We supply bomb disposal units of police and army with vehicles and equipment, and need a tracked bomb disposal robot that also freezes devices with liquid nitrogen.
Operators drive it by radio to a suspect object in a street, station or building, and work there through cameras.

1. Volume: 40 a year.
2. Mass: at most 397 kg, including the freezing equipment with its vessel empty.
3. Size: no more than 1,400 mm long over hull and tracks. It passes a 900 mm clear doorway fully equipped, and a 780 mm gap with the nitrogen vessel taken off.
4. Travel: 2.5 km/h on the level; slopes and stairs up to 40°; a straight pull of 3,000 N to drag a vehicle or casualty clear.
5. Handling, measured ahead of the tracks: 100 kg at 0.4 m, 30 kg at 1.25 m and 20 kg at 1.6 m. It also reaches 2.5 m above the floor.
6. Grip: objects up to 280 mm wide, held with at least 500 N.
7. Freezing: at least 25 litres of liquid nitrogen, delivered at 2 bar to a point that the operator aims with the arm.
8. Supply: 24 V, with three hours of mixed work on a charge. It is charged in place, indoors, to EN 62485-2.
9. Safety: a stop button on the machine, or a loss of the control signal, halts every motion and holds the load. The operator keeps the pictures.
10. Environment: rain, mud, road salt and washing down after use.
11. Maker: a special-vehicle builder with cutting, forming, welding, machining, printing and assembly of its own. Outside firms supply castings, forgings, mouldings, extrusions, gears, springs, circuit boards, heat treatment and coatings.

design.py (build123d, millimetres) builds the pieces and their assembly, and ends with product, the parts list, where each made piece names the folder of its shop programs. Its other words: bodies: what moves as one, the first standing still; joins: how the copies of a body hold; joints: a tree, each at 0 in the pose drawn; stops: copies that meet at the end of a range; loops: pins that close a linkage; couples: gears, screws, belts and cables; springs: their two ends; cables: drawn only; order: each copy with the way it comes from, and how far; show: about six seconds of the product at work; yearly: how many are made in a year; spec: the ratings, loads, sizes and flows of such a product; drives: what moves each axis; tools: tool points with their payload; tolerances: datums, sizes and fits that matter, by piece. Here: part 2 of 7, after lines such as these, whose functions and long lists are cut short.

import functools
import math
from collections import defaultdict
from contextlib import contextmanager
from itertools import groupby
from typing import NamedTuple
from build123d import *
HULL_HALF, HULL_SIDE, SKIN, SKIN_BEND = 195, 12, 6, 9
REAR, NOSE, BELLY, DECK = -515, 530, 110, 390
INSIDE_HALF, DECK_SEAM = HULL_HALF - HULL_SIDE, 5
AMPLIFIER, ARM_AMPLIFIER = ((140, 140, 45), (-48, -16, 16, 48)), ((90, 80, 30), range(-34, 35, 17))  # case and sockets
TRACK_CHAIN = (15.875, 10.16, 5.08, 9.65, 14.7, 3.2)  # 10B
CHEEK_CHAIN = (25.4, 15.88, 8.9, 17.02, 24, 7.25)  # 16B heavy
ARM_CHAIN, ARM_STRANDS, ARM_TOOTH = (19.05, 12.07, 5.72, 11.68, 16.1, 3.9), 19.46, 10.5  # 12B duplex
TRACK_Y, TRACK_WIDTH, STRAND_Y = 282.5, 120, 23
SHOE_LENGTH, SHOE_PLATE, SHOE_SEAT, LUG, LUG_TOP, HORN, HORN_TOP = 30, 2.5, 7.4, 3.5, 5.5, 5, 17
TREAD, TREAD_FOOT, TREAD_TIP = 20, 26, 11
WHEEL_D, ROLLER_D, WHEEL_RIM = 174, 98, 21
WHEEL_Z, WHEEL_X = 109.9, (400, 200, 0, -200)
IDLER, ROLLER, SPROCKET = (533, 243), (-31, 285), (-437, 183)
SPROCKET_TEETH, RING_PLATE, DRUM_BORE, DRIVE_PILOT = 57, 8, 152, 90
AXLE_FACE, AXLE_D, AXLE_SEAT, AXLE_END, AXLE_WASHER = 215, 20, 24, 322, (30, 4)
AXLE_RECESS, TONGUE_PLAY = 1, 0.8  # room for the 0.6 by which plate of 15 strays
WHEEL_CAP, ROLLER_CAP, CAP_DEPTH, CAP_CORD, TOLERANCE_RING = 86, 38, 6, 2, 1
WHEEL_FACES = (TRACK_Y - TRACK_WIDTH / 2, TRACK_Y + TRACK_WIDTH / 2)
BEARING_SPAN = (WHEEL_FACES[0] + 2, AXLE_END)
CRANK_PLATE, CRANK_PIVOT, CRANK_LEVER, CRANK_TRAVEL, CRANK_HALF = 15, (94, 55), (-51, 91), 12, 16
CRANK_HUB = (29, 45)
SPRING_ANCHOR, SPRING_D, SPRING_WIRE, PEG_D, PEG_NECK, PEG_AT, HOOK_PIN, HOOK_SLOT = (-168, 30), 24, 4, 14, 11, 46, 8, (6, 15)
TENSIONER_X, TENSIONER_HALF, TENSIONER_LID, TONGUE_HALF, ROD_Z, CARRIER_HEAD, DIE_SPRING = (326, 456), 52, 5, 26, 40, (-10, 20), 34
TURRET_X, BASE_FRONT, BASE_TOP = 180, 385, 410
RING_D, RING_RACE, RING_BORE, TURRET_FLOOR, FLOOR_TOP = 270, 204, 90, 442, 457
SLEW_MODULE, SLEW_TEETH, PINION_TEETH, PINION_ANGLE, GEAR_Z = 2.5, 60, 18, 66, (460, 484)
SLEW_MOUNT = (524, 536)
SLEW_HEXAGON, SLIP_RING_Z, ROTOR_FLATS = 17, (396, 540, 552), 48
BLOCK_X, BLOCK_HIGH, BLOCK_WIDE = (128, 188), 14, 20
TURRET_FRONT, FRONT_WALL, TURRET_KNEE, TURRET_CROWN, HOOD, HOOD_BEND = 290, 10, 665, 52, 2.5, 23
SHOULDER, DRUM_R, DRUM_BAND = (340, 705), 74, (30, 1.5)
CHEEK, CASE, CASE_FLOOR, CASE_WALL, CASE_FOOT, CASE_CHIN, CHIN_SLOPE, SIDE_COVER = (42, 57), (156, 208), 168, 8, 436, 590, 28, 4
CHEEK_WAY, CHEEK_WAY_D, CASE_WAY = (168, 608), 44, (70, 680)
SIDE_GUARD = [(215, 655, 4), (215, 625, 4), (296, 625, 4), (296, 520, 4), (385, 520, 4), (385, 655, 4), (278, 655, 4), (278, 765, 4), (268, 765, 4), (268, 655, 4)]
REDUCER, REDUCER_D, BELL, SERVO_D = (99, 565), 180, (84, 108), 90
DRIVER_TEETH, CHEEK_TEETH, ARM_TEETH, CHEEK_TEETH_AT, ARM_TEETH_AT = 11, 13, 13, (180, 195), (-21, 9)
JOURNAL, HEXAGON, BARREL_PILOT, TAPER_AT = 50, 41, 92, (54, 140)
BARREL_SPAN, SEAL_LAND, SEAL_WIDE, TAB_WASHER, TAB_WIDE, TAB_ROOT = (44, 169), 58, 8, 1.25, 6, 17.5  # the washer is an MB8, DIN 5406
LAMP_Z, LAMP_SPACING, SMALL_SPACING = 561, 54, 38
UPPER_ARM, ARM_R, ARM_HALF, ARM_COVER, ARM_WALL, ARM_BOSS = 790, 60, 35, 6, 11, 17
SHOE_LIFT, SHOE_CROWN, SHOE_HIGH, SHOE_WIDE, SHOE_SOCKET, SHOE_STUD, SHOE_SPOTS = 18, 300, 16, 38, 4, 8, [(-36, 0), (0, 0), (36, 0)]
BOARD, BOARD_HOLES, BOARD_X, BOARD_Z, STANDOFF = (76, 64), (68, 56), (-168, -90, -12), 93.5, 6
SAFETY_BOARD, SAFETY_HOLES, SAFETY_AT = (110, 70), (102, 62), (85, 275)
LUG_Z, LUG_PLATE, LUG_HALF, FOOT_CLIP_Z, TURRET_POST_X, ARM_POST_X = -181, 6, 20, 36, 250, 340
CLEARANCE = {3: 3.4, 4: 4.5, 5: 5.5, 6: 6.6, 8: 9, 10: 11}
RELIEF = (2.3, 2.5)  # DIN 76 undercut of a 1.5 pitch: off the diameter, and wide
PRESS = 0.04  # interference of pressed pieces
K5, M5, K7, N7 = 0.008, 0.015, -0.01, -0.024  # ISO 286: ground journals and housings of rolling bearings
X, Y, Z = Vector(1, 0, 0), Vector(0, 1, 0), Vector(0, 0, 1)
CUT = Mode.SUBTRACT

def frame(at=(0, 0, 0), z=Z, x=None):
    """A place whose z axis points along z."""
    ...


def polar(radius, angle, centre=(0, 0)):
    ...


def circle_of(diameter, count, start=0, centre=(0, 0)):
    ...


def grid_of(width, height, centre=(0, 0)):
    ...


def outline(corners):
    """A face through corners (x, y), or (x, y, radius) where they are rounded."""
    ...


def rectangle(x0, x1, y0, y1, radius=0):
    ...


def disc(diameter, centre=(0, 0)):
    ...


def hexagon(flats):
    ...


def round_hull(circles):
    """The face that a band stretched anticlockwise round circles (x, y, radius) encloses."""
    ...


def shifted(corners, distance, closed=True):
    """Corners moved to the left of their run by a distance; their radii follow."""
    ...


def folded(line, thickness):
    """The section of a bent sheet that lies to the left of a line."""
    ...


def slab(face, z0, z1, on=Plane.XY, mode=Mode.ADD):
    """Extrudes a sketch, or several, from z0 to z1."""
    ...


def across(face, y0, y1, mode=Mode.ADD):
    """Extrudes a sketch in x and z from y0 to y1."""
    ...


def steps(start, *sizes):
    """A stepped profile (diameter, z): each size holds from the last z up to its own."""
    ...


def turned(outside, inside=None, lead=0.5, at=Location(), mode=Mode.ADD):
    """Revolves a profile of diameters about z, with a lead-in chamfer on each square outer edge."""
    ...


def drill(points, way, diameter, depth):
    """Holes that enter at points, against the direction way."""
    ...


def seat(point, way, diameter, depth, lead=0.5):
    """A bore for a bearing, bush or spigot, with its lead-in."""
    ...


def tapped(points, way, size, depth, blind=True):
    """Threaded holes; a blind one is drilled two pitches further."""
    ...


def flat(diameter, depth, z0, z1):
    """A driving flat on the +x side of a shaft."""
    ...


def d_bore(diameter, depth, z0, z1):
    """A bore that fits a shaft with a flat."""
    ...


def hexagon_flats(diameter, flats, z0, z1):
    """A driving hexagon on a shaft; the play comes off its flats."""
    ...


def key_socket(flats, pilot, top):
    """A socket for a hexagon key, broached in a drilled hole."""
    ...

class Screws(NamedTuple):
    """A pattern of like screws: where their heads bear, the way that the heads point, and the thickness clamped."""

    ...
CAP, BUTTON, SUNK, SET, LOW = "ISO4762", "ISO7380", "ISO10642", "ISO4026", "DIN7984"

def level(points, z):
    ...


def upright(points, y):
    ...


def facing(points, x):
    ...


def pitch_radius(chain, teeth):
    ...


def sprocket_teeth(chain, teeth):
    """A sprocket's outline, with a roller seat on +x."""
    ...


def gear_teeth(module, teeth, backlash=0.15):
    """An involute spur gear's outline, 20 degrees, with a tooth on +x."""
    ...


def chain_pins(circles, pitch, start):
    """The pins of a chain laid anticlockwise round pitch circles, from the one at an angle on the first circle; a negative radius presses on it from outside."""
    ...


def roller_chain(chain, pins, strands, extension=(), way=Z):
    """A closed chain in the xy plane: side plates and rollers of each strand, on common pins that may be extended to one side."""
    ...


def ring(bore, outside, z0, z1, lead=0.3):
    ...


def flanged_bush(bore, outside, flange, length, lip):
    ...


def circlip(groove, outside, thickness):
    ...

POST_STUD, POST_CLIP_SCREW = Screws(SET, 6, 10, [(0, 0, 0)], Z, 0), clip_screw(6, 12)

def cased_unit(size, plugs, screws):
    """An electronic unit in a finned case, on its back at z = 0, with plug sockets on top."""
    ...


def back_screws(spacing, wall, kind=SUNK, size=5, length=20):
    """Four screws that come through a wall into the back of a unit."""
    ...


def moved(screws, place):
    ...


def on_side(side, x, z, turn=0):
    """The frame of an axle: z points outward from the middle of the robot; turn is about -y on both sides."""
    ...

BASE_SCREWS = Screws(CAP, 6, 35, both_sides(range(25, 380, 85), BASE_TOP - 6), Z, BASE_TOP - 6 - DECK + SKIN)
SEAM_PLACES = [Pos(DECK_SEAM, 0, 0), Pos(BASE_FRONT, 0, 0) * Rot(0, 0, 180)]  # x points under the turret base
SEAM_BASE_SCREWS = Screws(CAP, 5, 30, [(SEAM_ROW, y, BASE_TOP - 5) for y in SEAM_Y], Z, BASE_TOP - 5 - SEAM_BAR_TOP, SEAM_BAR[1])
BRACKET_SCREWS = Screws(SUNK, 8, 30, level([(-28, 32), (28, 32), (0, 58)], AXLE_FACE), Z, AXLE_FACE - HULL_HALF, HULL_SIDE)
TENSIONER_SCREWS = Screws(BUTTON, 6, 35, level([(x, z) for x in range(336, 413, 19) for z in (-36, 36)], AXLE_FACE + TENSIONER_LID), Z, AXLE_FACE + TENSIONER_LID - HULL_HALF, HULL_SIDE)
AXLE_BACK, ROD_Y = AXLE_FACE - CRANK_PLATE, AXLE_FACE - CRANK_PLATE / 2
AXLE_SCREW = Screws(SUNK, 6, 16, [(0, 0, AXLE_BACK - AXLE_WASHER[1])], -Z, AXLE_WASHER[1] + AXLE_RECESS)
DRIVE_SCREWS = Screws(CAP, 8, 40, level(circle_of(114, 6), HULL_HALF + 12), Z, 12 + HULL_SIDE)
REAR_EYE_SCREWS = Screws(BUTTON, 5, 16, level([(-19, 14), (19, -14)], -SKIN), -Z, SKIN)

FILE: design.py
def circuit_board(size, holes):
    with BuildPart() as part:
        slab(rectangle(-size[0] / 2, size[0] / 2, -size[1] / 2, size[1] / 2), 0, 1.6)
        drill(level(grid_of(*holes), 1.6), Z, 3.2, 1.6)
    return part.part


def make_safety_board():
    return circuit_board(SAFETY_BOARD, SAFETY_HOLES)


def make_axis_board():
    return circuit_board(BOARD, BOARD_HOLES)


# ======================================================================== Cameras and lamps

EYE_POCKET, EYE_THREAD, STUD_FLAT, STUD_GROOVE = 20, 12, 7, 5


def camera_screw(depth):
    """It bears on the flat of the camera's stud from below, and so sets the view upright."""
    return Screws(SET, 4, 12, [(0, -STUD_FLAT - 12, depth - EYE_POCKET - 5)], -Y, 0)


def eye_block(half_width, half_height, radius, depth, spacing):
    """A housing that looks along z, for a camera between two lamps; the lamps screw in on M16 x 1.5 studs."""
    lamps, camera, screw = level([(-spacing, 0), (spacing, 0)], depth), [(0, 0, depth)], camera_screw(depth)
    with BuildPart() as part:
        slab(rectangle(-half_width, half_width, -half_height, half_height, radius), 0, depth)
        drill(lamps, Z, 35, EYE_POCKET)
        drill(lamps, Z, 16, EYE_POCKET + EYE_THREAD)
        drill(lamps, Z, 14.5, depth)
        drill(camera, Z, 25, EYE_POCKET)
        drill(camera, Z, 16.5, depth)
        tapped(screw.below(-2), -Y, screw.size, 16, blind=False)
        drill(screw.below(-2), Y, 6, half_height)
        slab(rectangle(-spacing - 9, spacing + 9, -9, 9, 9), 0, 6, mode=CUT)
    return part.part


def make_rear_camera_housing():
    with BuildPart() as part:
        add(eye_block(60, 21, 12, 42, SMALL_SPACING))
        REAR_EYE_SCREWS.tap()
    return part.part


def make_lamp():
    """Two holes in its bezel take a pin spanner."""
    with BuildPart() as part:
        turned([*steps(-10, (16, 0), (34, 19)), (30, 21)])
        drill(level(circle_of(25, 2), 21), Z, 3, 4)
    return part.part


def make_camera():
    """Its plain stud has a flat for a set screw, and a groove for a circlip."""
    with BuildPart() as part:
        turned(steps(-10, (16, -STUD_GROOVE - 1.1), (15.2, -STUD_GROOVE), (16, 0), (24, 19)))
        drill([(0, 0, 19)], Z, 14, 2)
        slab(rectangle(-8, 8, -9, -STUD_FLAT), -10, 0, mode=CUT)
    return part.part


# ======================================================================== Running gear

ON_WHEEL = math.hypot(WHEEL_D / 2 - SHOE_SEAT, TRACK_CHAIN[0] / 2)  # the radius of the chains' pins, where the shoes lie round a wheel
TRACK_PINS = chain_pins([(*SPROCKET, pitch_radius(TRACK_CHAIN, SPROCKET_TEETH)), *((x, WHEEL_Z, ON_WHEEL) for x in WHEEL_X[::-3]),
                         (*IDLER, ON_WHEEL), (*ROLLER, ROLLER_D / 2 - SHOE_SEAT + 0.05)], TRACK_CHAIN[0], 180)
LUG_AT = STRAND_Y + TRACK_CHAIN[3] / 2 + TRACK_CHAIN[5] + 0.3 + LUG / 2
CLIP_AT = LUG_AT + LUG / 2 + 0.15
RING_FACES = (TRACK_Y - STRAND_Y - RING_PLATE / 2, TRACK_Y + STRAND_Y + RING_PLATE / 2)
HUB_FACE, HUB_SEAT = 352, 339
DISH_SCREWS = Screws(SUNK, 6, 25, level(circle_of(80, 12), HUB_FACE), Z, HUB_FACE - HUB_SEAT, 12)
DRUM_SCREWS = Screws(CAP, 8, 70, level(circle_of(170, 6), RING_FACES[0]), -Z, RING_FACES[1] - RING_FACES[0])
DRIVE_BEARINGS, DRIVE_KEY = (185, 296), (10, 8, 130, 170)


def track_strand(way):
    """An attachment chain: its pins reach through the shoes' lugs, and are grooved there for clips. Its connecting link is drawn like the others"""
    pin, groove = TRACK_CHAIN[2], CLIP_AT - STRAND_Y
    return roller_chain(TRACK_CHAIN, TRACK_PINS, (0,), ((pin, groove), (4, groove + 0.75), (pin, groove + 3)), way)


def make_track_chain():
    return track_strand(Z)


def make_right_hand_track_chain():
    return track_strand(-Z)


def make_track_clip():
    return circlip(4, 9, 0.7)


def make_track_shoe():
    """The wheels' rims roll on the flat ends of its plate; y points into the loop. Both chains lie between the rims, with two pins in each lug, and the horns guide the rims' inner faces."""
    inner, outer, guide = LUG_AT - LUG / 2, LUG_AT + LUG / 2, TRACK_WIDTH / 2 - WHEEL_RIM - 0.5
    lug = outline([(-13.5, -SHOE_SEAT), (13.5, -SHOE_SEAT), (13.5, LUG_TOP, 5), (-13.5, LUG_TOP, 5)])
    horn = [(-SHOE_SEAT, inner), (-SHOE_SEAT, guide), (LUG_TOP, guide), (HORN_TOP, guide - 2, 1), (HORN_TOP, inner + 2, 1), (LUG_TOP, inner)]
    with BuildPart() as part:
        slab(rectangle(-SHOE_LENGTH / 2, SHOE_LENGTH / 2, -TRACK_WIDTH / 2, TRACK_WIDTH / 2, 1), SHOE_SEAT, SHOE_SEAT + SHOE_PLATE, Plane.XZ)
        slab(lug, inner, outer)
        slab(lug, -outer, -inner)
        slab([outline([(y, side * z, *radius) for y, z, *radius in horn]) for side in (-1, 1)], -HORN / 2, HORN / 2, Plane.YZ)
        drill(level([(-TRACK_CHAIN[0] / 2, 0), (TRACK_CHAIN[0] / 2, 0)], outer), Z, 5.2, 2 * outer)
    return part.part


def make_tread_bar():
    with BuildPart() as part:
        loft([Plane.XY.offset(z) * rectangle(-a, a, -b, b, 3) for z, a, b in ((0, TREAD_FOOT / 2, TRACK_WIDTH / 2 - 0.5), (TREAD, TREAD_TIP / 2, TRACK_WIDTH / 2 - 5))], ruled=True)
    return part.part


def twin_wheel(diameter, hub, bearing, width, cap):
    """Corrugated steel rings hold the bearings, however the acetal swells or creeps."""
    (inner, outer), bore = WHEEL_FACES, bearing + 2 * TOLERANCE_RING
    with BuildPart() as part:
        turned(steps(inner, (diameter, inner + WHEEL_RIM), (hub, outer - WHEEL_RIM), (diameter, outer)),
               steps(inner, (bore, BEARING_SPAN[0] + width), (bearing - 4, BEARING_SPAN[1] - width), (bore, outer - CAP_DEPTH), (cap, outer)), lead=1)
    return part.part


def tolerance_ring(bearing, width):
    """Its waves are drawn as a plain wall, as they are when pressed in"""
    return ring(bearing - PRESS, bearing + 2 * (TOLERANCE_RING + PRESS), 0, width)


def make_wheel_tolerance_ring():
    return tolerance_ring(47, 14)


def make_roller_tolerance_ring():
    return tolerance_ring(32, 7)


def make_road_wheel():
    return twin_wheel(WHEEL_D, 80, 47, 14, WHEEL_CAP)


def make_return_roller():
    return twin_wheel(ROLLER_D, 46, 32, 7, ROLLER_CAP)


CAP_GROOVE = WHEEL_FACES[1] - CAP_DEPTH / 2
CAP_PLUG = Screws(SET, 6, 6, [(0, 0, WHEEL_FACES[1])], Z, 0, CAP_DEPTH)  # a longer screw in its place jacks the cap off against the axle


def hub_cap(diameter):
    """Pressed into its wheel; an O-ring, squeezed by a fifth, seals it and keeps it there when the plastic has crept."""
    rim, half = diameter + 2 * PRESS, 0.675 * CAP_CORD
    with BuildPart() as part:
        turned(steps(WHEEL_FACES[1] - CAP_DEPTH, (rim, CAP_GROOVE - half), (diameter - 1.6 * CAP_CORD, CAP_GROOVE + half), (rim, WHEEL_FACES[1])), lead=0.3)
        CAP_PLUG.tap()
    return part.part


def make_wheel_cap():
    return hub_cap(WHEEL_CAP)


def make_roller_cap():
    return hub_cap(ROLLER_CAP)


def cap_ring(diameter):
    with BuildPart() as part:
        Torus((diameter - CAP_CORD) / 2, CAP_CORD / 2)
    return part.part


def make_wheel_cap_ring():
    return cap_ring(WHEEL_CAP)


def make_roller_cap_ring():
    return cap_ring(ROLLER_CAP)


def make_wheel_axle():
    """Pressed into its seat, and drawn against its shoulder by a screw from behind."""
    with BuildPart() as part:
        turned(steps(AXLE_BACK + AXLE_RECESS, (AXLE_SEAT + PRESS, AXLE_FACE), (30, WHEEL_FACES[0] - 1), (23.5, BEARING_SPAN[0]), (AXLE_D + K5, AXLE_END), (19, AXLE_END + 1.3), (AXLE_D - 0.1, AXLE_END + 5)), lead=0.4)
        AXLE_SCREW.tap()
    return part.part


def make_axle_washer():
    with BuildPart() as part:
        slab(disc(AXLE_WASHER[0]), AXLE_BACK - AXLE_WASHER[1], AXLE_BACK)
        AXLE_SCREW.clear()
    return part.part


def make_circlip():
    return circlip(19, 23.4, 1.2)


def make_wheel_bracket():
    with BuildPart() as part:
        slab(round_hull([(0, 0, 24), (28, 32, 14), (0, 58, 14), (-28, 32, 14)]), HULL_HALF, AXLE_FACE)
        drill([(0, 0, AXLE_FACE)], Z, AXLE_SEAT, CRANK_PLATE)
        drill([(0, 0, HULL_HALF)], -Z, AXLE_WASHER[0] + 2, AXLE_BACK - HULL_HALF)
        BRACKET_SCREWS.clear()
    return part.part


def make_bell_crank():
    """The trailing arm of a sprung wheel, with the forked lever for its spring."""
    wheel = (-CRANK_PIVOT[0], -CRANK_PIVOT[1])
    with BuildPart() as part:
        slab([round_hull([(0, 0, CRANK_HALF), (*wheel, CRANK_HALF)]), round_hull([(0, 0, CRANK_HALF), (*CRANK_LEVER, 9)]), disc(46), disc(42, wheel)], -CRANK_PLATE / 2, CRANK_PLATE / 2)
        for spot, diameter in (((0, 0), CRANK_HUB[0] + 0.2), (wheel, AXLE_SEAT), (CRANK_LEVER, HOOK_PIN)):
            drill(level([spot], CRANK_PLATE / 2), Z, diameter, CRANK_PLATE)
        slab(rectangle(CRANK_LEVER[0] - 20, 0, CRANK_LEVER[1] - HOOK_SLOT[1], CRANK_LEVER[1] + 10), -HOOK_SLOT[0] / 2, HOOK_SLOT[0] / 2, mode=CUT)
    return part.part


HUB_END = AXLE_BACK + CRANK_HUB[1]
PIVOT_GROOVE, PIVOT_END = HUB_END + 1.6, HUB_END + 6


def make_crank_hub():
    """Welded into the crank; a bush at each end takes the moment of the overhung wheel."""
    return ring(23, CRANK_HUB[0], AXLE_BACK, HUB_END)


def make_crank_bush():
    return flanged_bush(AXLE_D, 23, 30, 15, 1.5)


def make_crank_pivot():
    """Screwed into the hull side until its flange bears; it ends short of the battery bay."""
    with BuildPart() as part:
        turned(steps(INSIDE_HALF + 1, (20, HULL_HALF - RELIEF[1]), (20 - RELIEF[0], HULL_HALF), (46, AXLE_BACK - 1.6), (AXLE_D, PIVOT_GROOVE), (19, PIVOT_GROOVE + 1.3), (AXLE_D, PIVOT_END)), lead=0.4)
        key_socket(10, 10.5, PIVOT_END)
    return part.part


def make_spring_peg():
    """Anchors a spring, or stops a bell crank."""
    middle = AXLE_FACE - CRANK_PLATE / 2
    with BuildPart() as part:
        turned(steps(INSIDE_HALF + 1, (10, HULL_HALF - 2.5), (7.8, HULL_HALF), (20, AXLE_BACK - 1), (PEG_D, middle - 2.5), (PEG_NECK, middle + 2.5), (PEG_D, AXLE_FACE)))
        key_socket(5, 5.3, AXLE_FACE)
    return part.part


SPRING_WAY = (Vector(*SPRING_ANCHOR) - Vector(*CRANK_LEVER)).normalized()
SPRING_ENDS = (Vector(*CRANK_LEVER) - SPRING_WAY * (HOOK_PIN + SPRING_WIRE) / 2, Vector(*SPRING_ANCHOR) + SPRING_WAY * (PEG_NECK + SPRING_WIRE) / 2)
SPRING_LENGTH = (SPRING_ENDS[1] - SPRING_ENDS[0]).length


def make_suspension_spring():
    """The coils as a sleeve, with a hook at each end; its length is between the hooks' wire centres."""
    mean = SPRING_D - SPRING_WIRE
    with BuildPart() as part:
        add(ring(mean - SPRING_WIRE, SPRING_D, 0.9 * mean, SPRING_LENGTH - 0.9 * mean, lead=0))
        with Locations(*(frame((0, 0, z), Y, Z * way) for z, way in ((mean / 2, 1), (SPRING_LENGTH - mean / 2, -1)))):
            Torus(mean / 2, SPRING_WIRE / 2)
        slab(disc(2 * SPRING_D), 0, SPRING_LENGTH, mode=Mode.INTERSECT)
    return part.part


ROD_COLLAR, ROD_NUT = IDLER[0] + CARRIER_HEAD[0] - DIE_SPRING, IDLER[0] + CARRIER_HEAD[1]
ROD_THREADS = ((TENSIONER_X[1] - 22, ROD_COLLAR - 11), (ROD_NUT + 16, ROD_NUT - 6))
ROD_LOCKS = [Screws(SET, 6, 8, [(TENSIONER_X[1] - 7, side * (ROD_Z + 5 + 8), ROD_Y)], Y * side, 0) for side in (-1, 1)]


def make_tensioner_block():
    """Its channel guides the idler carrier's tongue, and takes the moment of the overhung wheel."""
    with BuildPart() as part:
        slab(rectangle(*TENSIONER_X, -TENSIONER_HALF, TENSIONER_HALF, 5), HULL_HALF, AXLE_FACE)
        slab(rectangle(*TENSIONER_X, -TONGUE_HALF - 0.25, TONGUE_HALF + 0.25), AXLE_BACK - TONGUE_PLAY, AXLE_FACE, mode=CUT)
        TENSIONER_SCREWS.clear()
        tapped([(TENSIONER_X[1], side * ROD_Z, ROD_Y) for side in (-1, 1)], X, 10, 30)
        for lock in ROD_LOCKS:
            tapped(lock.points, lock.way, lock.size, 13, blind=False)
    return part.part


def make_tensioner_lid():
    with BuildPart() as part:
        slab(rectangle(*TENSIONER_X, -TENSIONER_HALF, TENSIONER_HALF, 5), AXLE_FACE, AXLE_FACE + TENSIONER_LID)
        TENSIONER_SCREWS.clear()
    return part.part


def make_idler_carrier():
    rear, front = CARRIER_HEAD
    half = [(TENSIONER_X[0] + 8 - IDLER[0], TONGUE_HALF, 4), (rear, TONGUE_HALF, 3), (rear, TENSIONER_HALF, 2), (front, TENSIONER_HALF, 2)]
    with BuildPart() as part:
        slab(outline([*((x, -y, r) for x, y, r in half), *half[::-1]]), AXLE_BACK, AXLE_FACE)
        drill([(0, 0, AXLE_FACE)], Z, AXLE_SEAT, CRANK_PLATE)
        drill([(front, side * ROD_Z, ROD_Y) for side in (-1, 1)], X, 10.5, front - rear)
    return part.part


def make_tension_rod():
    """Screwed out of its block by a key in its front end and locked, its collar pushes the idler forward through the die spring; its nut limits that push."""
    (tail, root), (tip, shank) = ROD_THREADS
    with BuildPart() as part:
        turned(steps(tail, (10, root), (7.8, ROD_COLLAR - 7), (19, ROD_COLLAR), (10, shank - 4), (7.8, shank), (10, tip)))
        key_socket(5, 5.3, tip)
    return part.part


def make_die_spring():
    return ring(10.2, 19.6, 0, DIE_SPRING, lead=0)


def make_drive_housing():
    with BuildPart() as part:
        turned(steps(DRIVE_BEARINGS[0], (DRIVE_PILOT, HULL_HALF), (134, HULL_HALF + 12), (94, 324)), steps(DRIVE_BEARINGS[0], (80 + N7, DRIVE_BEARINGS[0] + 18.2), (73, DRIVE_BEARINGS[1]), (80 + N7, 324)), lead=1)
        DRIVE_SCREWS._replace(grip=12).clear()
    return part.part


def key_shape(width, z0, z1):
    return rectangle(-width / 2, width / 2, z0, z1, width / 2)


def make_drive_shaft():
    width, _, z0, z1 = DRIVE_KEY
    with BuildPart() as part:
        turned(steps(125, (35, 174), (40, DRIVE_BEARINGS[0] - 2), (40 - RELIEF[0], DRIVE_BEARINGS[0] - 2 + RELIEF[1]), (40 + M5, DRIVE_BEARINGS[1] + 18), (50, HUB_SEAT - 12), (100, HUB_SEAT)))
        slab(key_shape(width, z0, z1), 12.5, 20, Plane.YZ, CUT)  # DIN 6885, 10 x 8
        DISH_SCREWS.tap()
    return part.part


def make_drive_spacer():
    """The locknut clamps both inner rings against it, and leaves the balls free."""
    return ring(40.1, 49, DRIVE_BEARINGS[0] + 18, DRIVE_BEARINGS[1], lead=0.5)


def make_drive_key():
    width, height, z0, z1 = DRIVE_KEY
    with BuildPart() as part:
        slab(key_shape(width, z0, z1), 12.5, 12.5 + height, Plane.YZ)
    return part.part


def make_track_motor():
    """Planetary gearbox, motor, spring-applied brake and encoder; its flange clears the hull's welds."""
    with BuildPart() as part:
        turned(steps(4, (50, 14), (100, 38), (115, 110), (128, INSIDE_HALF)), steps(4, (0, 120), (60.2, 172), (66, INSIDE_HALF)), lead=1)
        slab([rectangle(-40, 40, side * 58, side * 70) for side in (-1, 1)], 110, INSIDE_HALF, mode=CUT)
        DRIVE_SCREWS.tap()
    return part.part


def make_track_motor_output():
    with BuildPart() as part:
        turned(steps(120.1, (60, 172)), steps(120.1, (35, 172)))
        slab(rectangle(0, 20.8, -DRIVE_KEY[0] / 2, DRIVE_KEY[0] / 2), 120, 172, mode=CUT)
    return part.part


def make_sprocket_dish():
    face = RING_FACES[1]
    with BuildPart() as part:
        turned([*steps(face - RING_PLATE, (DRUM_BORE - 0.2, face), (268, face + 3)), (204, face + 14), (182, HUB_FACE)], steps(face - RING_PLATE, (136, HUB_SEAT - 4), (100.05, HUB_SEAT), (0, HUB_FACE)))
        DISH_SCREWS.clear()
        DRUM_SCREWS.tap()
    return part.part


def make_sprocket_ring():
    with BuildPart() as part:
        slab(sprocket_teeth(TRACK_CHAIN, SPROCKET_TEETH), 0, RING_PLATE)
        drill([(0, 0, RING_PLATE)], Z, DRUM_BORE, RING_PLATE)
        drill([(x, y, RING_PLATE) for x, y, _ in DRUM_SCREWS.points], Z, CLEARANCE[8], RING_PLATE)
        drill(level(circle_of(226, 16), RING_PLATE), Z, 32, RING_PLATE)
    return part.part


def make_sprocket_drum():
    inner, outer = RING_FACES[0] + RING_PLATE, RING_FACES[1] - RING_PLATE
    with BuildPart() as part:
        turned(steps(inner, (186, outer)), steps(inner, (154, outer)))
        DRUM_SCREWS.clear()
    return part.part


# ======================================================================== Turret

DRUM_FRONT, DRUM_TOP, DRUM_FOOT = SHOULDER[0] + DRUM_R, SHOULDER[1] + DRUM_R, SHOULDER[1] - DRUM_R
WALL_BACK = TURRET_FRONT - FRONT_WALL
CROWN = [(DRUM_FRONT, DRUM_TOP, DRUM_R), (TURRET_CROWN, DRUM_TOP, HOOD_BEND), (0, TURRET_KNEE, HOOD_BEND)]
DRUM_LINE = [(WALL_BACK, DRUM_FOOT), (DRUM_FRONT, DRUM_FOOT, DRUM_R), CROWN[0], (WALL_BACK, DRUM_TOP)]
DRUM_BAND_LINE = shifted([(SHOULDER[0] - 20, DRUM_FOOT), *DRUM_LINE[1:3], (SHOULDER[0] - 20, DRUM_TOP)], -DRUM_BAND[1], closed=False)
HOOD_LINE = [(WALL_BACK - 0.4, DRUM_TOP), *CROWN[1:], (0, TURRET_FLOOR)]
CHANNEL_LINE = [(TURRET_FRONT, DRUM_FOOT + HOOD), (0, DRUM_FOOT + HOOD, HOOD_BEND), (0, TURRET_FLOOR)]
CHIN_RISE = CASE_CHIN + (DRUM_FRONT - TURRET_FRONT) * math.tan(math.radians(CHIN_SLOPE))
CHIN_CENTRE = (SHOULDER[0], CHIN_RISE + DRUM_R * math.tan(math.radians(45 - CHIN_SLOPE / 2)))
CASE_LINE = [(0, CASE_FOOT, 3), (TURRET_FRONT, CASE_FOOT, 3), (TURRET_FRONT, CASE_CHIN, 11), (DRUM_FRONT, CHIN_RISE, DRUM_R), *CROWN]
FLOOR_MIDDLE = (TURRET_FLOOR + FLOOR_TOP) / 2
PINION = polar(SLEW_MODULE * (SLEW_TEETH + PINION_TEETH) / 2, PINION_ANGLE, (TURRET_X, 0))
INDEX_SENSOR = (TURRET_X - 93, 0)

GEAR_SCREWS = Screws(CAP, 8, 90, level(circle_of(116, 10, 18), GEAR_Z[1]), Z, GEAR_Z[1] - BASE_TOP, BASE_TOP - DECK)
RING_SCREWS = Screws(SUNK, 8, 30, level([polar(120, side * a) for a in (42, 82, 110, 138, 167) for side in (-1, 1)], FLOOR_TOP), Z, FLOOR_TOP - TURRET_FLOOR)
TURRET_AXIS = Pos(TURRET_X, 0, 0)
SLIP_RING_SCREWS = Screws(CAP, 4, 16, level(circle_of(91, 4, 45), GEAR_Z[1] + 6), Z, 6)
FORK_SCREWS = Screws(SUNK, 5, 20, facing([(y, sum(SLIP_RING_Z[1:]) / 2) for y in (-22, 22)], TURRET_FRONT), X, FRONT_WALL)
BLOCK_PLACES = [Pos((DECK_SEAM + BASE_FRONT) / 2, 0, BASE_TOP) * Rot(0, 0, turn) * Pos(0, side * (HULL_HALF - BLOCK_WIDE / 2)) for turn, side in ((0, 1), (0, -1), (180, 1))]

BLOCK_SCREWS = Screws(SUNK, 5, 25, [(BLOCK_X[1] - x, 0, BLOCK_HIGH) for x in (7, 30)], Z, BLOCK_HIGH)
SLEW_MOTOR_SCREWS = Screws(SUNK, 5, 20, level(circle_of(50, 4, 45), SLEW_MOUNT[0]), -Z, SLEW_MOUNT[1] - SLEW_MOUNT[0])
SLEW_MOUNT_SCREWS = Screws(SUNK, 6, 25, upright([(PINION[0] + x, sum(SLEW_MOUNT) / 2) for x in (-28, 28)], CHEEK[0]), -Y, CHEEK[1] - CHEEK[0])
WALL_SCREWS = Screws(SUNK, 6, 25, facing([*((side * sum(CHEEK) / 2, z) for side in (-1, 1) for z in (480, 620)), *((y, FLOOR_MIDDLE) for y in (-110, -20, 20, 110))], TURRET_FRONT), X, FRONT_WALL)
CHANNEL_SCREWS = [Screws(BUTTON, 4, 10, [(TURRET_FRONT - 5, y, DRUM_FOOT + HOOD) for y in (-25, 25)], Z, HOOD), Screws(BUTTON, 4, 10, [(0, y, FLOOR_MIDDLE) for y in (-25, 25)], -X, HOOD)]
DRIVE_EYE_PLACE = frame((TURRET_FRONT, 0, LAMP_Z), X)
DRIVE_EYE_SCREWS = Screws(SUNK, 5, 20, level(grid_of(156, 60), -FRONT_WALL), -Z, FRONT_WALL)
WALL_SOCKETS = facing([(-135, 590), (135, 590)], TURRET_FRONT)

# In the frames of the shoulder axis and of the reducer, z points outward
BARREL_SCREWS = [Screws(SUNK, 6, 30, level(circle_of(110, 6, 30), z), way, grip) for z, way, grip in ((CHEEK[0], -Z, CHEEK[1] - CHEEK[0]), (CASE_FLOOR, Z, CASE_FLOOR - CASE[0]))]
REDUCER_SCREWS = Screws(SUNK, 8, 30, level(circle_of(156, 8, 22.5), CASE_FLOOR), Z, CASE_FLOOR - CASE[0])
DRIVER_SCREWS = Screws(CAP, 8, 30, level(circle_of(46, 4), CHEEK_TEETH_AT[1]), Z, CHEEK_TEETH_AT[1] - CHEEK_TEETH_AT[0])
DRIVER_DOWELS = level(circle_of(46, 4, 45), CHEEK_TEETH_AT[1])  # they carry the torque
BELL_SCREWS = Screws(CAP, 5, 16, level(circle_of(108, 4, 45), BELL[1] - 7), -Z, 7)
SERVO_SCREWS = Screws(SUNK, 5, 16, level(circle_of(66, 4), BELL[0] + 6), Z, 6)
ARM_AMPLIFIER_SCREWS = back_screws((70, 60), CHEEK[1] - CHEEK[0], SUNK, 5, 25)
ARM_AMPLIFIER_X = {1: (115,), -1: (115, 215)}
HOOD_GLAND, ANTENNA_AT, COVER_SOCKET = (130, 110, DRUM_TOP), (0, 130, 625), (55, 635)
DOME_PLACE = Pos(135, -108, DRUM_TOP)
DOME_SCREWS = Screws(BUTTON, 4, 10, level([(-15, -22), (-15, 22), (35, 0)], -HOOD), -Z, HOOD)
HOOD_SOCKET = (240, -108, DRUM_TOP)
TURRET_POST = frame((TURRET_POST_X, (CASE[0] + CASE_FLOOR) / 2, DRUM_TOP), Z, Y)
SIDE_GUARD_SCREWS = Screws(BUTTON, 5, 8, upright([(228, 645), (364, 645)], -CASE[1] - 2 * SIDE_COVER), -Y, SIDE_COVER, SIDE_COVER)


def case_screws(side):
    return Screws(CAP, 8, 40, upright([(x, FLOOR_MIDDLE) for x in range(25, 270, 60)], side * (CASE[0] + 20)), Y * side, 20)


def case_dowels(side):
    """Their holes are reamed with both shoulder shafts in line."""
    return upright([(x, FLOOR_MIDDLE) for x in (45, 245)], side * CASE[1])


def cover_screws(side):
    inset = CASE_WALL / 2
    rim = [polar(DRUM_R - inset, a, SHOULDER if a >= 0 else CHIN_CENTRE) for a in (-30, 15, 70)]
    spots = [*rim, (200, DRUM_TOP - inset), (75, DRUM_TOP - inset), (inset, 650), (inset, 555), (inset, 470), (115, CASE_FOOT + 8), (235, CASE_FOOT + 8), (TURRET_FRONT - inset, 475), (TURRET_FRONT - inset, 560)]
    return Screws(BUTTON, 4, 12, upright(spots, side * (CASE[1] + SIDE_COVER)), Y * side, SIDE_COVER)


def drum_screws(side):
    return [Screws(BUTTON, 4, 12, upright([polar(DRUM_R + DRUM_BAND[1], a, SHOULDER)], side * sum(CHEEK) / 2), Vector(*upright([polar(1, a)], 0)[0]), HOOD + DRUM_BAND[1]) for a in range(-75, 76, 25)]


def hood_screws(side):
    y = side * sum(CHEEK) / 2
    return [Screws(BUTTON, 4, 10, [(x, y, DRUM_TOP) for x in (100, 260)], Z, HOOD), Screws(BUTTON, 4, 10, [(0, y, z) for z in (500, 630)], -X, HOOD)]


def arm_amplifier_places(side):
    return [frame((x, side * CHEEK[1], 715), Y * side, X * -side) for x in ARM_AMPLIFIER_X[side]]


def make_turret_base():
    with BuildPart() as part:
        slab(rectangle(DECK_SEAM, BASE_FRONT, -HULL_HALF - 2, HULL_HALF + 2, 6), DECK, BASE_TOP)
        drill([(TURRET_X, 0, BASE_TOP)], Z, RING_BORE, BASE_TOP - DECK)
        BASE_SCREWS.clear(sunk=6)
        for place in SEAM_PLACES:
            moved(SEAM_BASE_SCREWS, place).clear(sunk=5)
        moved(GEAR_SCREWS, TURRET_AXIS).tap()
        for place in BLOCK_PLACES:
            moved(BLOCK_SCREWS, place).tap()
    return part.part


def make_corner_block():
    rear, front = BLOCK_X
    with BuildPart() as part:
        across(outline([(rear, 0), (front, 0), (front, BLOCK_HIGH), (rear + 20, BLOCK_HIGH, 4), (rear, 3)]), -BLOCK_WIDE / 2, BLOCK_WIDE / 2)
        BLOCK_SCREWS.clear()
    return part.part


def make_slewing_ring_inner():
    with BuildPart() as part:
        turned(steps(BASE_TOP, (RING_RACE, TURRET_FLOOR - 4)), steps(BASE_TOP, (RING_BORE, TURRET_FLOOR - 4)), lead=1)
        drill([(INDEX_SENSOR[0] - TURRET_X, 0, TURRET_FLOOR - 4)], Z, 10, 5)  # the index that the turret's sensing head finds
        GEAR_SCREWS.clear()
    return part.part


def make_slewing_ring_outer():
    with BuildPart() as part:
        turned(steps(BASE_TOP + 3, (RING_D, TURRET_FLOOR)), steps(BASE_TOP + 3, (RING_RACE + 0.1, TURRET_FLOOR)), lead=1)
        RING_SCREWS.tap()
    return part.part


def slew_gear_blank():
    with BuildPart() as part:
        turned(steps(TURRET_FLOOR - 10, (RING_BORE - 0.2, TURRET_FLOOR - 4), (134, GEAR_Z[0]), (SLEW_MODULE * (SLEW_TEETH + 2), GEAR_Z[1])), steps(TURRET_FLOOR - 10, (82, GEAR_Z[1])))
        GEAR_SCREWS.clear()
        SLIP_RING_SCREWS.tap()
    return part.part


def hobbed(blank, module, teeth, z0, z1):
    with BuildPart() as part:
        add(blank)
        slab(Face(disc(module * (teeth + 4)).outer_wire(), [gear_teeth(module, teeth).outer_wire()]), z0, z1, mode=CUT)
    return part.part


def make_slew_gear():
    return hobbed(slew_gear_blank(), SLEW_MODULE, SLEW_TEETH, *GEAR_Z)


def make_slew_slip_ring_stator():
    """It hangs by its flange in the slew gear's bore."""
    foot, top, _ = SLIP_RING_Z
    with BuildPart() as part:
        turned(steps(foot, (78, GEAR_Z[1] - 4), (81.9, GEAR_Z[1]), (100, GEAR_Z[1] + SLIP_RING_SCREWS.grip), (78, top)), steps(foot, (0, foot + 8), (56.1, top)))
        SLIP_RING_SCREWS.clear()
    return part.part


def make_slew_slip_ring_rotor():
    foot, top, end = SLIP_RING_Z
    with BuildPart() as part:
        turned(steps(foot + 8.1, (56, end)))
        slab([rectangle(-28, 28, side * ROTOR_FLATS / 2, side * 30) for side in (-1, 1)], top + 0.8, end, mode=CUT)
    return part.part


def make_slip_ring_fork():
    """It turns the slip ring's rotor with the turret, so that the cables needn't."""
    tip, half = TURRET_X - 16, ROTOR_FLATS / 2 + 0.15
    with BuildPart() as part:
        slab(outline([(TURRET_X + 30, half, 6), (tip, half, 3), (tip, 36, 3), (WALL_BACK, 36), (WALL_BACK, -36), (tip, -36, 3), (tip, -half, 3), (TURRET_X + 30, -half, 6)]), SLIP_RING_Z[1] + 1, SLIP_RING_Z[2] - 1)
        FORK_SCREWS.tap()
    return part.part


PINION_FACE = (FLOOR_TOP + 1.6, GEAR_Z[1] + 2)


def slew_pinion_blank():
    with BuildPart() as part:
        turned(steps(TURRET_FLOOR + 1, (20, PINION_FACE[0]), (SLEW_MODULE * (PINION_TEETH + 2), PINION_FACE[1]), (20, PINION_FACE[1] + 17)))
        hexagon_flats(20, SLEW_HEXAGON, PINION_FACE[1], PINION_FACE[1] + 17)
    return part.part


def make_slew_pinion():
    return hobbed(slew_pinion_blank(), SLEW_MODULE, PINION_TEETH, *PINION_FACE)


def make_slew_clutch():
    with BuildPart() as part:
        turned(steps(PINION_FACE[1], (36, PINION_FACE[1] + 12), (58, SLEW_MOUNT[0] - 3)), lead=1)
        slab(hexagon(SLEW_HEXAGON), PINION_FACE[1], SLEW_MOUNT[0], mode=CUT)
    return part.part


def make_slew_motor():
    """Planetary gearhead, motor, brake and encoder."""
    foot = SLEW_MOUNT[1]
    with BuildPart() as part:
        turned(steps(foot - 4, (36, foot), (62, foot + 85), (58, foot + 170), (52, foot + 195), (36, foot + 208)), steps(foot - 4, (20.1, foot + 20), (0, foot + 208)), lead=1)
        SLEW_MOTOR_SCREWS.tap()
    return part.part


def make_slew_motor_output():
    with BuildPart() as part:
        turned(steps(PINION_FACE[1] + 18, (20, SLEW_MOUNT[1] + 19.9)))
        hexagon_flats(20, SLEW_HEXAGON, PINION_FACE[1], SLEW_MOUNT[0] - 3)
    return part.part


def make_slew_bracket():
    foot = CHEEK[1] - PINION[1]
    with BuildPart() as part:
        slab(outline([(-36, foot), (36, foot), (36, 33, 33), (-36, 33, 33)]), *SLEW_MOUNT)
        drill([(0, 0, SLEW_MOUNT[1])], Z, 36.3, SLEW_MOUNT[1] - SLEW_MOUNT[0])
        SLEW_MOTOR_SCREWS.clear()
        SLEW_MOUNT_SCREWS.seen_from(Pos(*PINION)).tap()
    return part.part


def make_turret_floor():
    thick = FLOOR_TOP - TURRET_FLOOR
    with BuildPart() as part:
        slab(rectangle(HOOD, WALL_BACK, -CASE[0], CASE[0]), TURRET_FLOOR, FLOOR_TOP)
        drill([(TURRET_X, 0, FLOOR_TOP)], Z, 140, thick)
        drill(level([PINION], FLOOR_TOP), Z, 23, thick)
        tapped(level([INDEX_SENSOR], FLOOR_TOP), Z, 12, thick, blind=False)
        moved(RING_SCREWS, TURRET_AXIS).clear()
        for side in (-1, 1):
            drill(case_dowels(side), Y * side, 8, CASE[1] - CASE[0] + 20)
        for screws in (case_screws(1), case_screws(-1), CHANNEL_SCREWS[1], WALL_SCREWS._replace(points=WALL_SCREWS.points[4:])):
            screws.tap()
    return part.part


def make_turret_front():
    with BuildPart() as part:
        slab(rectangle(-CASE[0], CASE[0], TURRET_FLOOR, DRUM_FOOT), WALL_BACK, TURRET_FRONT, Plane.YZ)
        drill(WALL_SOCKETS, X, 20, FRONT_WALL)  # M20 x 1.5
        drill([DRIVE_EYE_PLACE.position], X, 12, FRONT_WALL)
        WALL_SCREWS.clear()
        FORK_SCREWS.clear()
        moved(DRIVE_EYE_SCREWS, DRIVE_EYE_PLACE).clear()
        CHANNEL_SCREWS[0].tap()
    return part.part


def make_drive_camera_housing():
    with BuildPart() as part:
        add(eye_block(92, 48, 10, 40, LAMP_SPACING))
        DRIVE_EYE_SCREWS.tap()
    return part.part


def cheek_plate(side):
    """The inner wall of a cheek, arched over the slew gear."""
    inside, (y0, y1) = shifted([*DRUM_LINE[:-1], *HOOD_LINE[1:]], HOOD, closed=False), CHEEK
    arch = [(HOOD, FLOOR_TOP), (TURRET_X - 82, FLOOR_TOP), (TURRET_X - 82, 497, 12), (TURRET_X + 82, 497, 12), (TURRET_X + 82, FLOOR_TOP), (WALL_BACK, FLOOR_TOP)]
    with BuildPart() as part:
        across(outline([*arch, *inside[:-1]]), side * y0, side * y1)
        for spot, diameter in ((SHOULDER, BARREL_PILOT + 0.3), (REDUCER, SERVO_D + 6), (CHEEK_WAY, CHEEK_WAY_D)):
            drill(upright([spot], side * y1), Y * side, diameter, y1 - y0)
        moved(BARREL_SCREWS[0], on_side(side, *SHOULDER)).clear()
        for place in arm_amplifier_places(side):
            moved(ARM_AMPLIFIER_SCREWS, place).clear()
        if side > 0:
            SLEW_MOUNT_SCREWS.clear()
        for screws in (*drum_screws(side), *hood_screws(side), WALL_SCREWS._replace(points=[p for p in WALL_SCREWS.points[:4] if p[1] * side > 0])):
            screws.tap()
    return part.part


def make_left_cheek():
    return cheek_plate(1)


def make_right_cheek():
    return cheek_plate(-1)


def chain_case(side):
    """The outer wall of a cheek, hollowed for the chain."""
    pocket = [(x, max(z, FLOOR_TOP + 5), max(r, 11)) for x, z, r in shifted(CASE_LINE, CASE_WALL)]
    with BuildPart() as part:
        across(outline(CASE_LINE), side * CASE[0], side * CASE[1])
        across(outline(pocket), side * CASE_FLOOR, side * CASE[1], CUT)
        for spot, diameter in ((SHOULDER, BARREL_PILOT), (REDUCER, 80)):
            seat(upright([spot], side * CASE[0])[0], Y * -side, diameter, CASE_FLOOR - CASE[0])
        moved(BARREL_SCREWS[1], on_side(side, *SHOULDER)).clear()
        moved(REDUCER_SCREWS, on_side(side, *REDUCER)).clear()
        case_screws(side).clear(sunk=CASE[1] - CASE[0] - 20)
        drill(case_dowels(side), Y * side, 8, CASE[1] - CASE[0])
        if side > 0:
            drill(upright([CASE_WAY], CASE_FLOOR), Y, 12, CASE_FLOOR - CASE[0])
            moved(POST_STUD, TURRET_POST).tap()
        moved(TENSION_BLOCK_SCREWS, cheek_shoe_place(side)).tap()
        cover_screws(side).tap()
    return part.part


def make_left_chain_case():
    return chain_case(1)


def make_right_chain_case():
    return chain_case(-1)


def side_cover(side):
    with BuildPart() as part:
        across(outline(CASE_LINE), side * CASE[1], side * (CASE[1] + SIDE_COVER))
        cover_screws(side).clear()
        if side > 0:
            drill(upright([COVER_SOCKET], CASE[1] + SIDE_COVER), Y, 20.5, SIDE_COVER)
        else:
            SIDE_GUARD_SCREWS.tap()
    return part.part


def make_left_side_cover():
    return side_cover(1)


def make_right_side_cover():
    return side_cover(-1)


def make_side_guard():
    with BuildPart() as part:
        across(outline(SIDE_GUARD), -CASE[1] - SIDE_COVER, -CASE[1] - 2 * SIDE_COVER)
        SIDE_GUARD_SCREWS.clear()
    return part.part


def make_drum_band():
    """It holds down the drum cover's edge beside the arm."""
    with BuildPart() as part:
        across(folded(DRUM_BAND_LINE, DRUM_BAND[1]), CHEEK[0], CHEEK[0] + DRUM_BAND[0])
        for screws in drum_screws(1):
            screws.clear()
    return part.part


def make_drum_cover():
    """Drawn on the left; turned over, it is the right one."""
    with BuildPart() as part:
        across(folded(DRUM_LINE, HOOD), CHEEK[0], CASE[0])
        for screws in drum_screws(1):
            screws._replace(grip=2 * HOOD).clear()
    return part.part


def hood(side):
    """It lifts off with the arm in place, and bares the cheek's amplifiers and sensor."""
    with BuildPart() as part:
        across(folded(HOOD_LINE, HOOD), side * CHEEK[0], side * CASE[0])
        for screws in hood_screws(side):
            screws.clear()
        drill([HOOD_GLAND if side > 0 else HOOD_SOCKET], Z, 20.5, HOOD)
        if side > 0:
            drill([ANTENNA_AT], -X, 20.5, HOOD)
        else:
            moved(DOME_SCREWS, DOME_PLACE).clear()
    return part.part


def make_left_hood():
    return hood(1)


def make_right_hood():
    return hood(-1)


def make_channel_cover():
    with BuildPart() as part:
        across(folded(CHANNEL_LINE, HOOD), 0.3 - CHEEK[0], CHEEK[0] - 0.3)
        for screws in CHANNEL_SCREWS:
            screws.clear()
    return part.part


DOME_ROWS = [(-80, 20, 14, 48, 14), (-55, 31, 5, 60, 20), (-25, 36, 0, 66, 22), (15, 36, 0, 64, 22), (45, 32, 0, 52, 19), (62, 22, 0, 30, 12)]  # x, half width, foot, top, radius
DOME_EYE, DOME_WALL = frame((DOME_ROWS[0][0] + EYE_POCKET, 0, 31), -X, -Y), STUD_GROOVE
DOME_PORT, DOME_DRAIN = frame((12, -35, 36), -Y), Screws(BUTTON, 4, 8, [(-3, -35, 14)], -Y, 0)


def make_camera_dome():
    """The cowl of the camera that looks back from the turret."""
    with BuildPart() as part:
        loft([Plane.YZ.offset(x) * outline([(-half, foot - 8, 6), (half, foot - 8, 6), (half, top, radius), (-half, top, radius)]) for x, half, foot, top, radius in DOME_ROWS])
        split(bisect_by=Plane.XY, keep=Keep.TOP)
        drill([DOME_EYE.position - X * EYE_POCKET], -X, 25, EYE_POCKET)
        slab(rectangle(DOME_EYE.position.X + DOME_WALL, 26, -15, 15, 2), 0, 46, mode=CUT)
        slab((disc(16.4) - rectangle(-9, 9, -9, -STUD_FLAT - 0.2)).face(), -DOME_WALL, 0, Plane(DOME_EYE), CUT)
        for spot, bore, seating in ((DOME_PORT.position, 12, 17), (DOME_DRAIN.points[0], 5, 9)):
            drill([spot], -Y, bore, 25)
            drill([spot], Y, seating, 5)
        drill(DOME_SCREWS.below(HOOD), -Z, 5, DOME_SCREWS.length)
    return part.part


def make_antenna():
    """A whip on an angled foot, M20 x 1.5; its stud points to -z."""
    with BuildPart() as part:
        turned(steps(-12, (20, 0), (28, 42)), lead=1)
        turned([*steps(0, (22, 26), (18, 168)), (12, 172)], at=frame((0, 0, 28), Y))
    return part.part


def make_gland():
    """A straight fitting for corrugated conduit of 21 outside."""
    with BuildPart() as part:
        turned([*steps(-10, (20, 0), (20.5, 7), (27, 19)), (25, 21)], steps(-10, (16, 9), (21.2, 21)))
        slab(Face(hexagon(24).outer_wire(), [disc(20).outer_wire()]), 0, 5)
    return part.part


GLAND_KNEE = 28


def make_elbow_gland():
    """The same fitting with a swivelling right angle; its outlet points to +x."""
    outlet = frame((0, 0, GLAND_KNEE), X)
    with BuildPart() as part:
        turned(steps(-10, (20, 0), (23, GLAND_KNEE)))
        turned([(25, -13, 6), (25, 18), (27, 18), (27, 32)], at=outlet)
        slab(Rot(0, 0, 30) * hexagon(24), 0, 5)
        drill([(0, 0, -10)], -Z, 16, GLAND_KNEE + 10)
        turned(steps(-9, (17, 20), (21.2, 32)), lead=0, at=outlet, mode=CUT)
    return part.part


def make_shoulder_barrel():
    """Each end holds a taper roller bearing behind a lip seal, and the room between is packed with grease."""
    inner, outer = BARREL_SPAN
    with BuildPart() as part:
        turned(steps(inner, (BARREL_PILOT - 0.1, CHEEK[1]), (124, CHEEK[1] + 22), (96, CASE[0] - 25), (124, CASE[0]), (BARREL_PILOT - 0.1, outer)), steps(inner, (80 + N7, TAPER_AT[0] + 20), (72, TAPER_AT[1]), (80 + N7, outer)), lead=0.8)
        for screws in BARREL_SCREWS:
            screws._replace(through=22 if screws.way.Z < 0 else 25).tap()
        tapped([(-48, 0, sum(TAPER_AT) / 2 + 10)], -X, 12, 16, blind=False)
    return part.part


CHEEK_SHAFT_END = CHEEK_TEETH_AT[1] + 11


def tab_slot():
    """The groove along a shaft's thread that the washer's inner tab lies in."""
    return rectangle(TAB_ROOT - TAB_WIDE / 2, JOURNAL / 2, -TAB_WIDE / 2, TAB_WIDE / 2, TAB_WIDE / 2)


def cheek_shaft(inner_end, bores):
    """A shaft that runs in a cheek: its outer end has the sprocket's hexagon and the locknut's thread."""
    hexagon_at = (CHEEK_TEETH_AT[0] - 2, CHEEK_TEETH_AT[1] - 0.5)
    washer_seat = hexagon_at[1] + TAB_WASHER
    outer_end = steps(inner_end[-1][1], (SEAL_LAND, TAPER_AT[0]), (JOURNAL + M5, hexagon_at[0]), (47.3, hexagon_at[1]), (40, washer_seat), (40 - RELIEF[0], washer_seat + RELIEF[1]), (40, CHEEK_SHAFT_END))
    with BuildPart() as part:
        turned(inner_end + outer_end, steps(inner_end[0][1], *bores, (22, CHEEK_SHAFT_END)))
        hexagon_flats(JOURNAL, HEXAGON, *hexagon_at)
        slab(tab_slot(), hexagon_at[1], CHEEK_SHAFT_END, mode=CUT)
    return part.part


SHOULDER_SPOTS = level(circle_of(72, 12), ARM_BOSS + 1)
SHOULDER_SCREWS = Screws(SUNK, 8, 25, SHOULDER_SPOTS[1::3] + SHOULDER_SPOTS[2::3], -Z, ARM_HALF - ARM_BOSS - 1, 8)
SHOULDER_DOWELS = SHOULDER_SPOTS[::3]  # they carry the torque


def make_shoulder_shaft():
    """Its spigot stands out inside the arm, and holds the arm sprocket on the axis until that has its own shaft."""
    with BuildPart() as part:
        add(cheek_shaft(steps(ARM_TEETH_AT[1] + 2.2, (JOURNAL - 0.02, ARM_HALF), (88, ARM_HALF + 8)), [(34, 30)]))
        drill(SHOULDER_DOWELS, -Z, 8, SHOULDER_SCREWS.length)
        SHOULDER_SCREWS.tap()
    return part.part


def make_elbow_drive_shaft():
    """Its pilot enters first; a cone then leads its hexagon into the arm sprocket."""
    start, end = -ARM_TEETH_AT[1], -ARM_TEETH_AT[0]
    with BuildPart() as part:
        add(cheek_shaft([(27, start - 17), *steps(start - 14, (30, start)), (39, start), *steps(start + 5, (47.3, end), (JOURNAL, ARM_HALF + 1))], []))
        hexagon_flats(JOURNAL, HEXAGON, start, end)
    return part.part


def make_sprocket_spacer():
    """The outer seal runs on it."""
    return ring(JOURNAL + 0.1, SEAL_LAND, 0, CHEEK_TEETH_AT[0] - TAPER_AT[1] - 20, lead=0.5)


def make_cheek_sprocket():
    width = CHEEK_TEETH_AT[1] - CHEEK_TEETH_AT[0]
    with BuildPart() as part:
        slab(sprocket_teeth(CHEEK_CHAIN, CHEEK_TEETH), 0, width)
        slab(hexagon(HEXAGON), 0, width, mode=CUT)
    return part.part


ARM_BLANK, ARM_HUB = 94, 58


def arm_sprocket_blank():
    start, end = ARM_TEETH_AT
    with BuildPart() as part:
        turned(steps(start, (ARM_BLANK, start + ARM_TOOTH), (ARM_HUB, end - ARM_TOOTH), (ARM_BLANK, end), (ARM_HUB, ARM_BOSS)), steps(start, (HEXAGON - 0.4, end), (JOURNAL + 0.4, ARM_BOSS)), lead=0.2)
    return part.part


def make_arm_sprocket():
    with BuildPart() as part:
        add(arm_sprocket_blank())
        slab(Face(disc(ARM_BLANK + 2).outer_wire(), [sprocket_teeth(ARM_CHAIN, ARM_TEETH).outer_wire()]), *ARM_TEETH_AT, mode=CUT)
        slab(hexagon(HEXAGON), *ARM_TEETH_AT, mode=CUT)
    return part.part


def make_driver_sprocket():
    with BuildPart() as part:
        slab(sprocket_teeth(CHEEK_CHAIN, DRIVER_TEETH), *CHEEK_TEETH_AT)
        drill([(0, 0, CHEEK_TEETH_AT[1])], Z, 20, DRIVER_SCREWS.grip)
        drill(DRIVER_DOWELS, Z, 8, DRIVER_SCREWS.grip)
        DRIVER_SCREWS.clear()
    return part.part


def make_reducer_case():
    with BuildPart() as part:
        turned(steps(BELL[1], (REDUCER_D, CASE[0]), (79.97, CASE[0] + 6)), steps(BELL[1], (30.2, 116), (36.2, 125), (120.2, CASE[0] - 4), (60.2, CASE[0] + 6)), lead=1)
        REDUCER_SCREWS.tap()
        BELL_SCREWS.tap()
    return part.part


def make_reducer_output():
    with BuildPart() as part:
        turned(steps(125.1, (120, CASE[0] - 4.1), (60, CHEEK_TEETH_AT[0]), (19.98, CHEEK_TEETH_AT[0] + 6)))
        drill(DRIVER_DOWELS, Z, 8, 2 * DRIVER_SCREWS.grip)
        DRIVER_SCREWS.tap()
    return part.part


def make_reducer_input():
    with BuildPart() as part:
        turned(steps(BELL[1] - 9, (14, BELL[1]), (30, 116.1), (36, 125)))
        flat(14, 1.5, BELL[1] - 9, BELL[1])
    return part.part


def make_arm_clutch():
    with BuildPart() as part:
        turned(steps(BELL[0] + 3, (30, BELL[0] + 8), (50, BELL[1] - 1)))
        d_bore(14, 1.5, BELL[0], BELL[1])
    return part.part


def make_clutch_bell():
    with BuildPart() as part:
        turned(steps(BELL[0], (SERVO_D, BELL[1] - 7), (120, BELL[1])), steps(BELL[0], (40, BELL[0] + 6), (80, BELL[1])))
        BELL_SCREWS.clear()
        SERVO_SCREWS.clear()
    return part.part


def make_arm_servo():
    """Planetary stage, flat motor, brake and encoder."""
    with BuildPart() as part:
        turned(steps(4, (40, 12), (76, 28), (SERVO_D, 62), (80, BELL[0]), (39.95, BELL[0] + 2)), steps(4, (0, 64), (14.1, BELL[0] + 2)))
        SERVO_SCREWS.tap()
    return part.part


def make_arm_servo_output():
    with BuildPart() as part:
        turned(steps(64.1, (14, BELL[1] - 10)))
        flat(14, 1.5, BELL[0] + 3, BELL[1])
    return part.part


def make_arm_amplifier():
    return cased_unit(*ARM_AMPLIFIER, ARM_AMPLIFIER_SCREWS)


def make_sensor():
    """A threaded M12 sensing head; its face is at z = 0."""
    with BuildPart() as part:
        turned(steps(0, (12, 30), (9, 38)))
    return part.part


# The chains, and the angles at which they hold their sprockets
ARM_PITCH_R, ON_SHOE = pitch_radius(ARM_CHAIN, ARM_TEETH), ARM_CHAIN[4] / 2 + 0.2
SHOE_TOP = SHOE_LIFT - ARM_PITCH_R - ON_SHOE
